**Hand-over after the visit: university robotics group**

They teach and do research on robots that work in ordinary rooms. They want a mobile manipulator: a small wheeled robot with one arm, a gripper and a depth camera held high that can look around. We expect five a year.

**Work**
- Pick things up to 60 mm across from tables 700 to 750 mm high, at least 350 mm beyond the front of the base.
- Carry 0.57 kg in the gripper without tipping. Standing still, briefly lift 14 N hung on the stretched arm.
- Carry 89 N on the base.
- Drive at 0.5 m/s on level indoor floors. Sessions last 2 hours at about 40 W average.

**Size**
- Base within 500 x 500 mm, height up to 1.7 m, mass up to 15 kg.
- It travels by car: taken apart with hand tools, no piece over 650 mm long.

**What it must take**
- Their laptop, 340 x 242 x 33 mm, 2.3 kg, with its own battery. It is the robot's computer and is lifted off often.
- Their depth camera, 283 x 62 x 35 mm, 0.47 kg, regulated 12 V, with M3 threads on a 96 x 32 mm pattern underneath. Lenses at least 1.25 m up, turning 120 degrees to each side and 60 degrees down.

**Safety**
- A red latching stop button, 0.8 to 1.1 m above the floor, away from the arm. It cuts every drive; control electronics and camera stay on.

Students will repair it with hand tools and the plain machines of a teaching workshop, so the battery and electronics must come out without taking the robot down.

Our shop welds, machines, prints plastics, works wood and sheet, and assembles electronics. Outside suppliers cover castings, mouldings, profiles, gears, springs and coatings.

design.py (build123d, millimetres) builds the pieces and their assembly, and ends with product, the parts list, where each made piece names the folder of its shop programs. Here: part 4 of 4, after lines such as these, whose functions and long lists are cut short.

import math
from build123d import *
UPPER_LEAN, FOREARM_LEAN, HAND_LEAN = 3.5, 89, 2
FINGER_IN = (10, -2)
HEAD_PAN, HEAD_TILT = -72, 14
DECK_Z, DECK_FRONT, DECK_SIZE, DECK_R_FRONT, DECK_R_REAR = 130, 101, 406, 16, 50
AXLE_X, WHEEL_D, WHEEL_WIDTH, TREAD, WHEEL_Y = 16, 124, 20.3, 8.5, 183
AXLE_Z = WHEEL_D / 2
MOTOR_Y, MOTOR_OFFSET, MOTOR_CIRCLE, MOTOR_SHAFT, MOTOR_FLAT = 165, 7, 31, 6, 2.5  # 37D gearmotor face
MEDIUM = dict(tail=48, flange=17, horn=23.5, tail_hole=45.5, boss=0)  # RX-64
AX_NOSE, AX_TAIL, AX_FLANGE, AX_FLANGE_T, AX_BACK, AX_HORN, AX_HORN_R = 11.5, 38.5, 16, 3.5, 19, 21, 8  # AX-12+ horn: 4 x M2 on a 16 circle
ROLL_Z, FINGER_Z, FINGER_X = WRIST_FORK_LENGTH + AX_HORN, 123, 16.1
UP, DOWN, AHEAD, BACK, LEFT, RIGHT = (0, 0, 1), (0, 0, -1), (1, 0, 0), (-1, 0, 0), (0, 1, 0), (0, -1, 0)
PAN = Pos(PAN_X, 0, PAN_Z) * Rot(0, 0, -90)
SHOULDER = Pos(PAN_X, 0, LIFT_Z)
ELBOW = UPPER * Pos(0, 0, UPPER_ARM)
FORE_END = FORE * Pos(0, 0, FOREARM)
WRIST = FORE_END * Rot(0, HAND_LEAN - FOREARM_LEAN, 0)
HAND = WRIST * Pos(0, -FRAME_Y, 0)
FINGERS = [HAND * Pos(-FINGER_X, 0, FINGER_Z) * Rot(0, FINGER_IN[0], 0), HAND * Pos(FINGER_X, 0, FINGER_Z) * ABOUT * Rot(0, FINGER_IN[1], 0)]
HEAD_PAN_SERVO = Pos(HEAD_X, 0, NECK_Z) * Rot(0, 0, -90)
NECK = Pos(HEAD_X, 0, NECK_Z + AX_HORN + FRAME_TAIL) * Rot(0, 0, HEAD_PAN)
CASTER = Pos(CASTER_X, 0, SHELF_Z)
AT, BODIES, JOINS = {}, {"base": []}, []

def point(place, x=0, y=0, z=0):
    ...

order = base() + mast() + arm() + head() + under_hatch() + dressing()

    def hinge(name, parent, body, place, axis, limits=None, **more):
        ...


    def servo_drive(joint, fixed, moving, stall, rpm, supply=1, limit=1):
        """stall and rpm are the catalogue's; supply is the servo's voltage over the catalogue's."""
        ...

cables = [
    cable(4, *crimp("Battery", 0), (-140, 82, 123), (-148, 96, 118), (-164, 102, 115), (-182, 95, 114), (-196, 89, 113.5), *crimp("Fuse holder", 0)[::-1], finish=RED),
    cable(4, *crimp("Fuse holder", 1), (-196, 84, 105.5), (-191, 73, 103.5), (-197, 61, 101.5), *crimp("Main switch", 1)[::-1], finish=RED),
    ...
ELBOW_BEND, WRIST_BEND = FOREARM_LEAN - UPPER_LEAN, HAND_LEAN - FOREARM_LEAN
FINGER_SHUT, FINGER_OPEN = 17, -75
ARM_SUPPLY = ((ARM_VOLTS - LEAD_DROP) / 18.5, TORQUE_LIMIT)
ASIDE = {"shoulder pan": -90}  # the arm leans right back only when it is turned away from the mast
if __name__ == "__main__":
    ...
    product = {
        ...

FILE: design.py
        "joins": JOINS,
        # Ranges are the controller's: the servo's whole travel (300 degrees, the EX-106+ 250), or what its fork leaves of it; keeping the arm off the mast, the stop button and itself is the planner's job
        "joints": [
            hinge("right wheel", "base", "right wheel", Pos(AXLE_X, -MOTOR_Y, AXLE_Z), LEFT),
            hinge("left wheel", "base", "left wheel", Pos(AXLE_X, MOTOR_Y, AXLE_Z), LEFT),
            hinge("caster swivel", "base", "caster", CASTER * Pos(0, 0, -10), UP),
            hinge("caster wheel", "caster", "caster wheel", AT["Caster wheel"][0], UP),
            hinge("shoulder pan", "base", "shoulder", PAN * Pos(0, 0, MEDIUM["flange"]), UP, [-150, 150]),
            hinge("shoulder lift", "shoulder", "upper arm", SHOULDER, LEFT, [-125 - UPPER_LEAN, 125 - UPPER_LEAN], after=ASIDE),
            hinge("elbow", "upper arm", "forearm", ELBOW, LEFT, [-125 - ELBOW_BEND, 125 - ELBOW_BEND], after=ASIDE),
            hinge("wrist flex", "forearm", "wrist", FORE_END, LEFT, [-112 - WRIST_BEND, 112 - WRIST_BEND]),
            hinge("wrist roll", "wrist", "hand", WRIST * Pos(0, 0, ROLL_Z - AX_FLANGE), UP, [-150, 150]),
            hinge("rear finger", "hand", "rear finger", FINGERS[0], LEFT, [FINGER_OPEN - FINGER_IN[0], FINGER_SHUT - FINGER_IN[0]]),
            hinge("front finger", "hand", "front finger", FINGERS[1], LEFT, [FINGER_OPEN - FINGER_IN[1], FINGER_SHUT - FINGER_IN[1]]),
            hinge("head pan", "base", "neck", HEAD_PAN_SERVO * Pos(0, 0, AX_FLANGE), UP, [-150 - HEAD_PAN, 150 - HEAD_PAN]),
            hinge("head tilt", "neck", "head", NECK, LEFT, [-80 - HEAD_TILT, 85 - HEAD_TILT]),
        ],
        # Servos: peak is the stall torque and speed is at no load. Rated, half of stall, is short-time duty (a pick and a place); for a load that is held, their maker advises a fifth of stall,
        # and the servos' own heat cut-out ends a longer hold. None has a brake: without power the arm sinks
        # Wheels: nothing bears on the floor ahead of the axle, so the controller's speed ramp follows the load that the lift servo reports, and is checked by the driver's current sense. Up to 4.5 N m (the payload stretched out,
        # which with the laptop off lifts the caster at 1.5 m/s2) it is 0.8 m/s2. Above that (14 N stretched out then lifts the caster at 0.47 m/s2), or with no laptop on its lead, it brings the wheels to rest at 0.2 m/s2 and holds them
        "drives": [
            {"joint": "right wheel", "by": ["Gearmotor-1", "Gearmotor shaft-1"], "rated": 1, "peak": 3.3, "speed": 560, "brake": False},
            {"joint": "left wheel", "by": ["Gearmotor-2", "Gearmotor shaft-2"], "rated": 1, "peak": 3.3, "speed": 560, "brake": False},
            servo_drive("shoulder pan", "Medium servo-1", "Medium horn-1", 5.2, 64, *ARM_SUPPLY),
            servo_drive("shoulder lift", "Large servo-1", "Large horn-1", 10.5, 69, *ARM_SUPPLY),
            servo_drive("elbow", "Large servo-2", "Large horn-2", 10.5, 69, *ARM_SUPPLY),
            servo_drive("wrist flex", "Medium servo-2", "Medium horn-2", 5.2, 64, *ARM_SUPPLY),
            servo_drive("wrist roll", "Small horn-1", "Small servo-1", 1.5, 59),
            servo_drive("rear finger", "Small servo-2", "Small horn-2", 1.5, 59),
            servo_drive("front finger", "Small servo-3", "Small horn-3", 1.5, 59),
            servo_drive("head pan", "Small servo-4", "Small horn-4", 1.5, 59),
            servo_drive("head tilt", "Small servo-5", "Small horn-5", 1.5, 59),
        ],
        "tools": [{"on": "Palm-1", "at": point(HAND, 0, 0, FINGER_Z + 50), "payload_kg": 0.57}],  # what the gripper holds; the arm's 1.4 kg is under "loads"
        "rolls": {"along": [1, 0, 0], "wheels": [["right wheel", "Tyre-1"], ["left wheel", "Tyre-2"], ["caster wheel", "Caster wheel-1"]]},
        "carries": [{"on": ["Load rack-1"], "newtons": 89}],
        "cables": cables,
        "order": order,
        "show": [
            {"move": {"roll": 300, "head pan": -HEAD_PAN}, "seconds": 1.2},
            {"move": {"head tilt": 35, "shoulder lift": 45, "elbow": -25, "wrist flex": 155, "wrist roll": 90, "rear finger": -35, "front finger": -25}, "seconds": 1.5},
            {"move": {"shoulder lift": 62, "elbow": -35, "wrist flex": 150}, "seconds": 0.6},
            {"move": {"rear finger": 2, "front finger": 14}, "seconds": 0.5},
            {"move": {"shoulder pan": 60, "head pan": 45 - HEAD_PAN, "shoulder lift": 40, "elbow": -20, "wrist flex": 158, "wrist roll": 20}, "seconds": 1.2},
            {"move": {"rear finger": -35, "front finger": -25}, "seconds": 0.4},
            {"move": {"shoulder pan": 0, "shoulder lift": 0, "elbow": 0, "wrist flex": 0, "wrist roll": 0, "rear finger": 0, "front finger": 0, "head pan": 0, "head tilt": 0}, "seconds": 1.4},
        ],
        "spec": {"size": [None, DECK_SIZE, 1520], "grams": 14300, "volts": 12, "watts": 40, "run_hours": 2,
                 "loads": [{"on": "Palm-1", "newtons": 14, "way": [0, 0, -1]}]},
    }
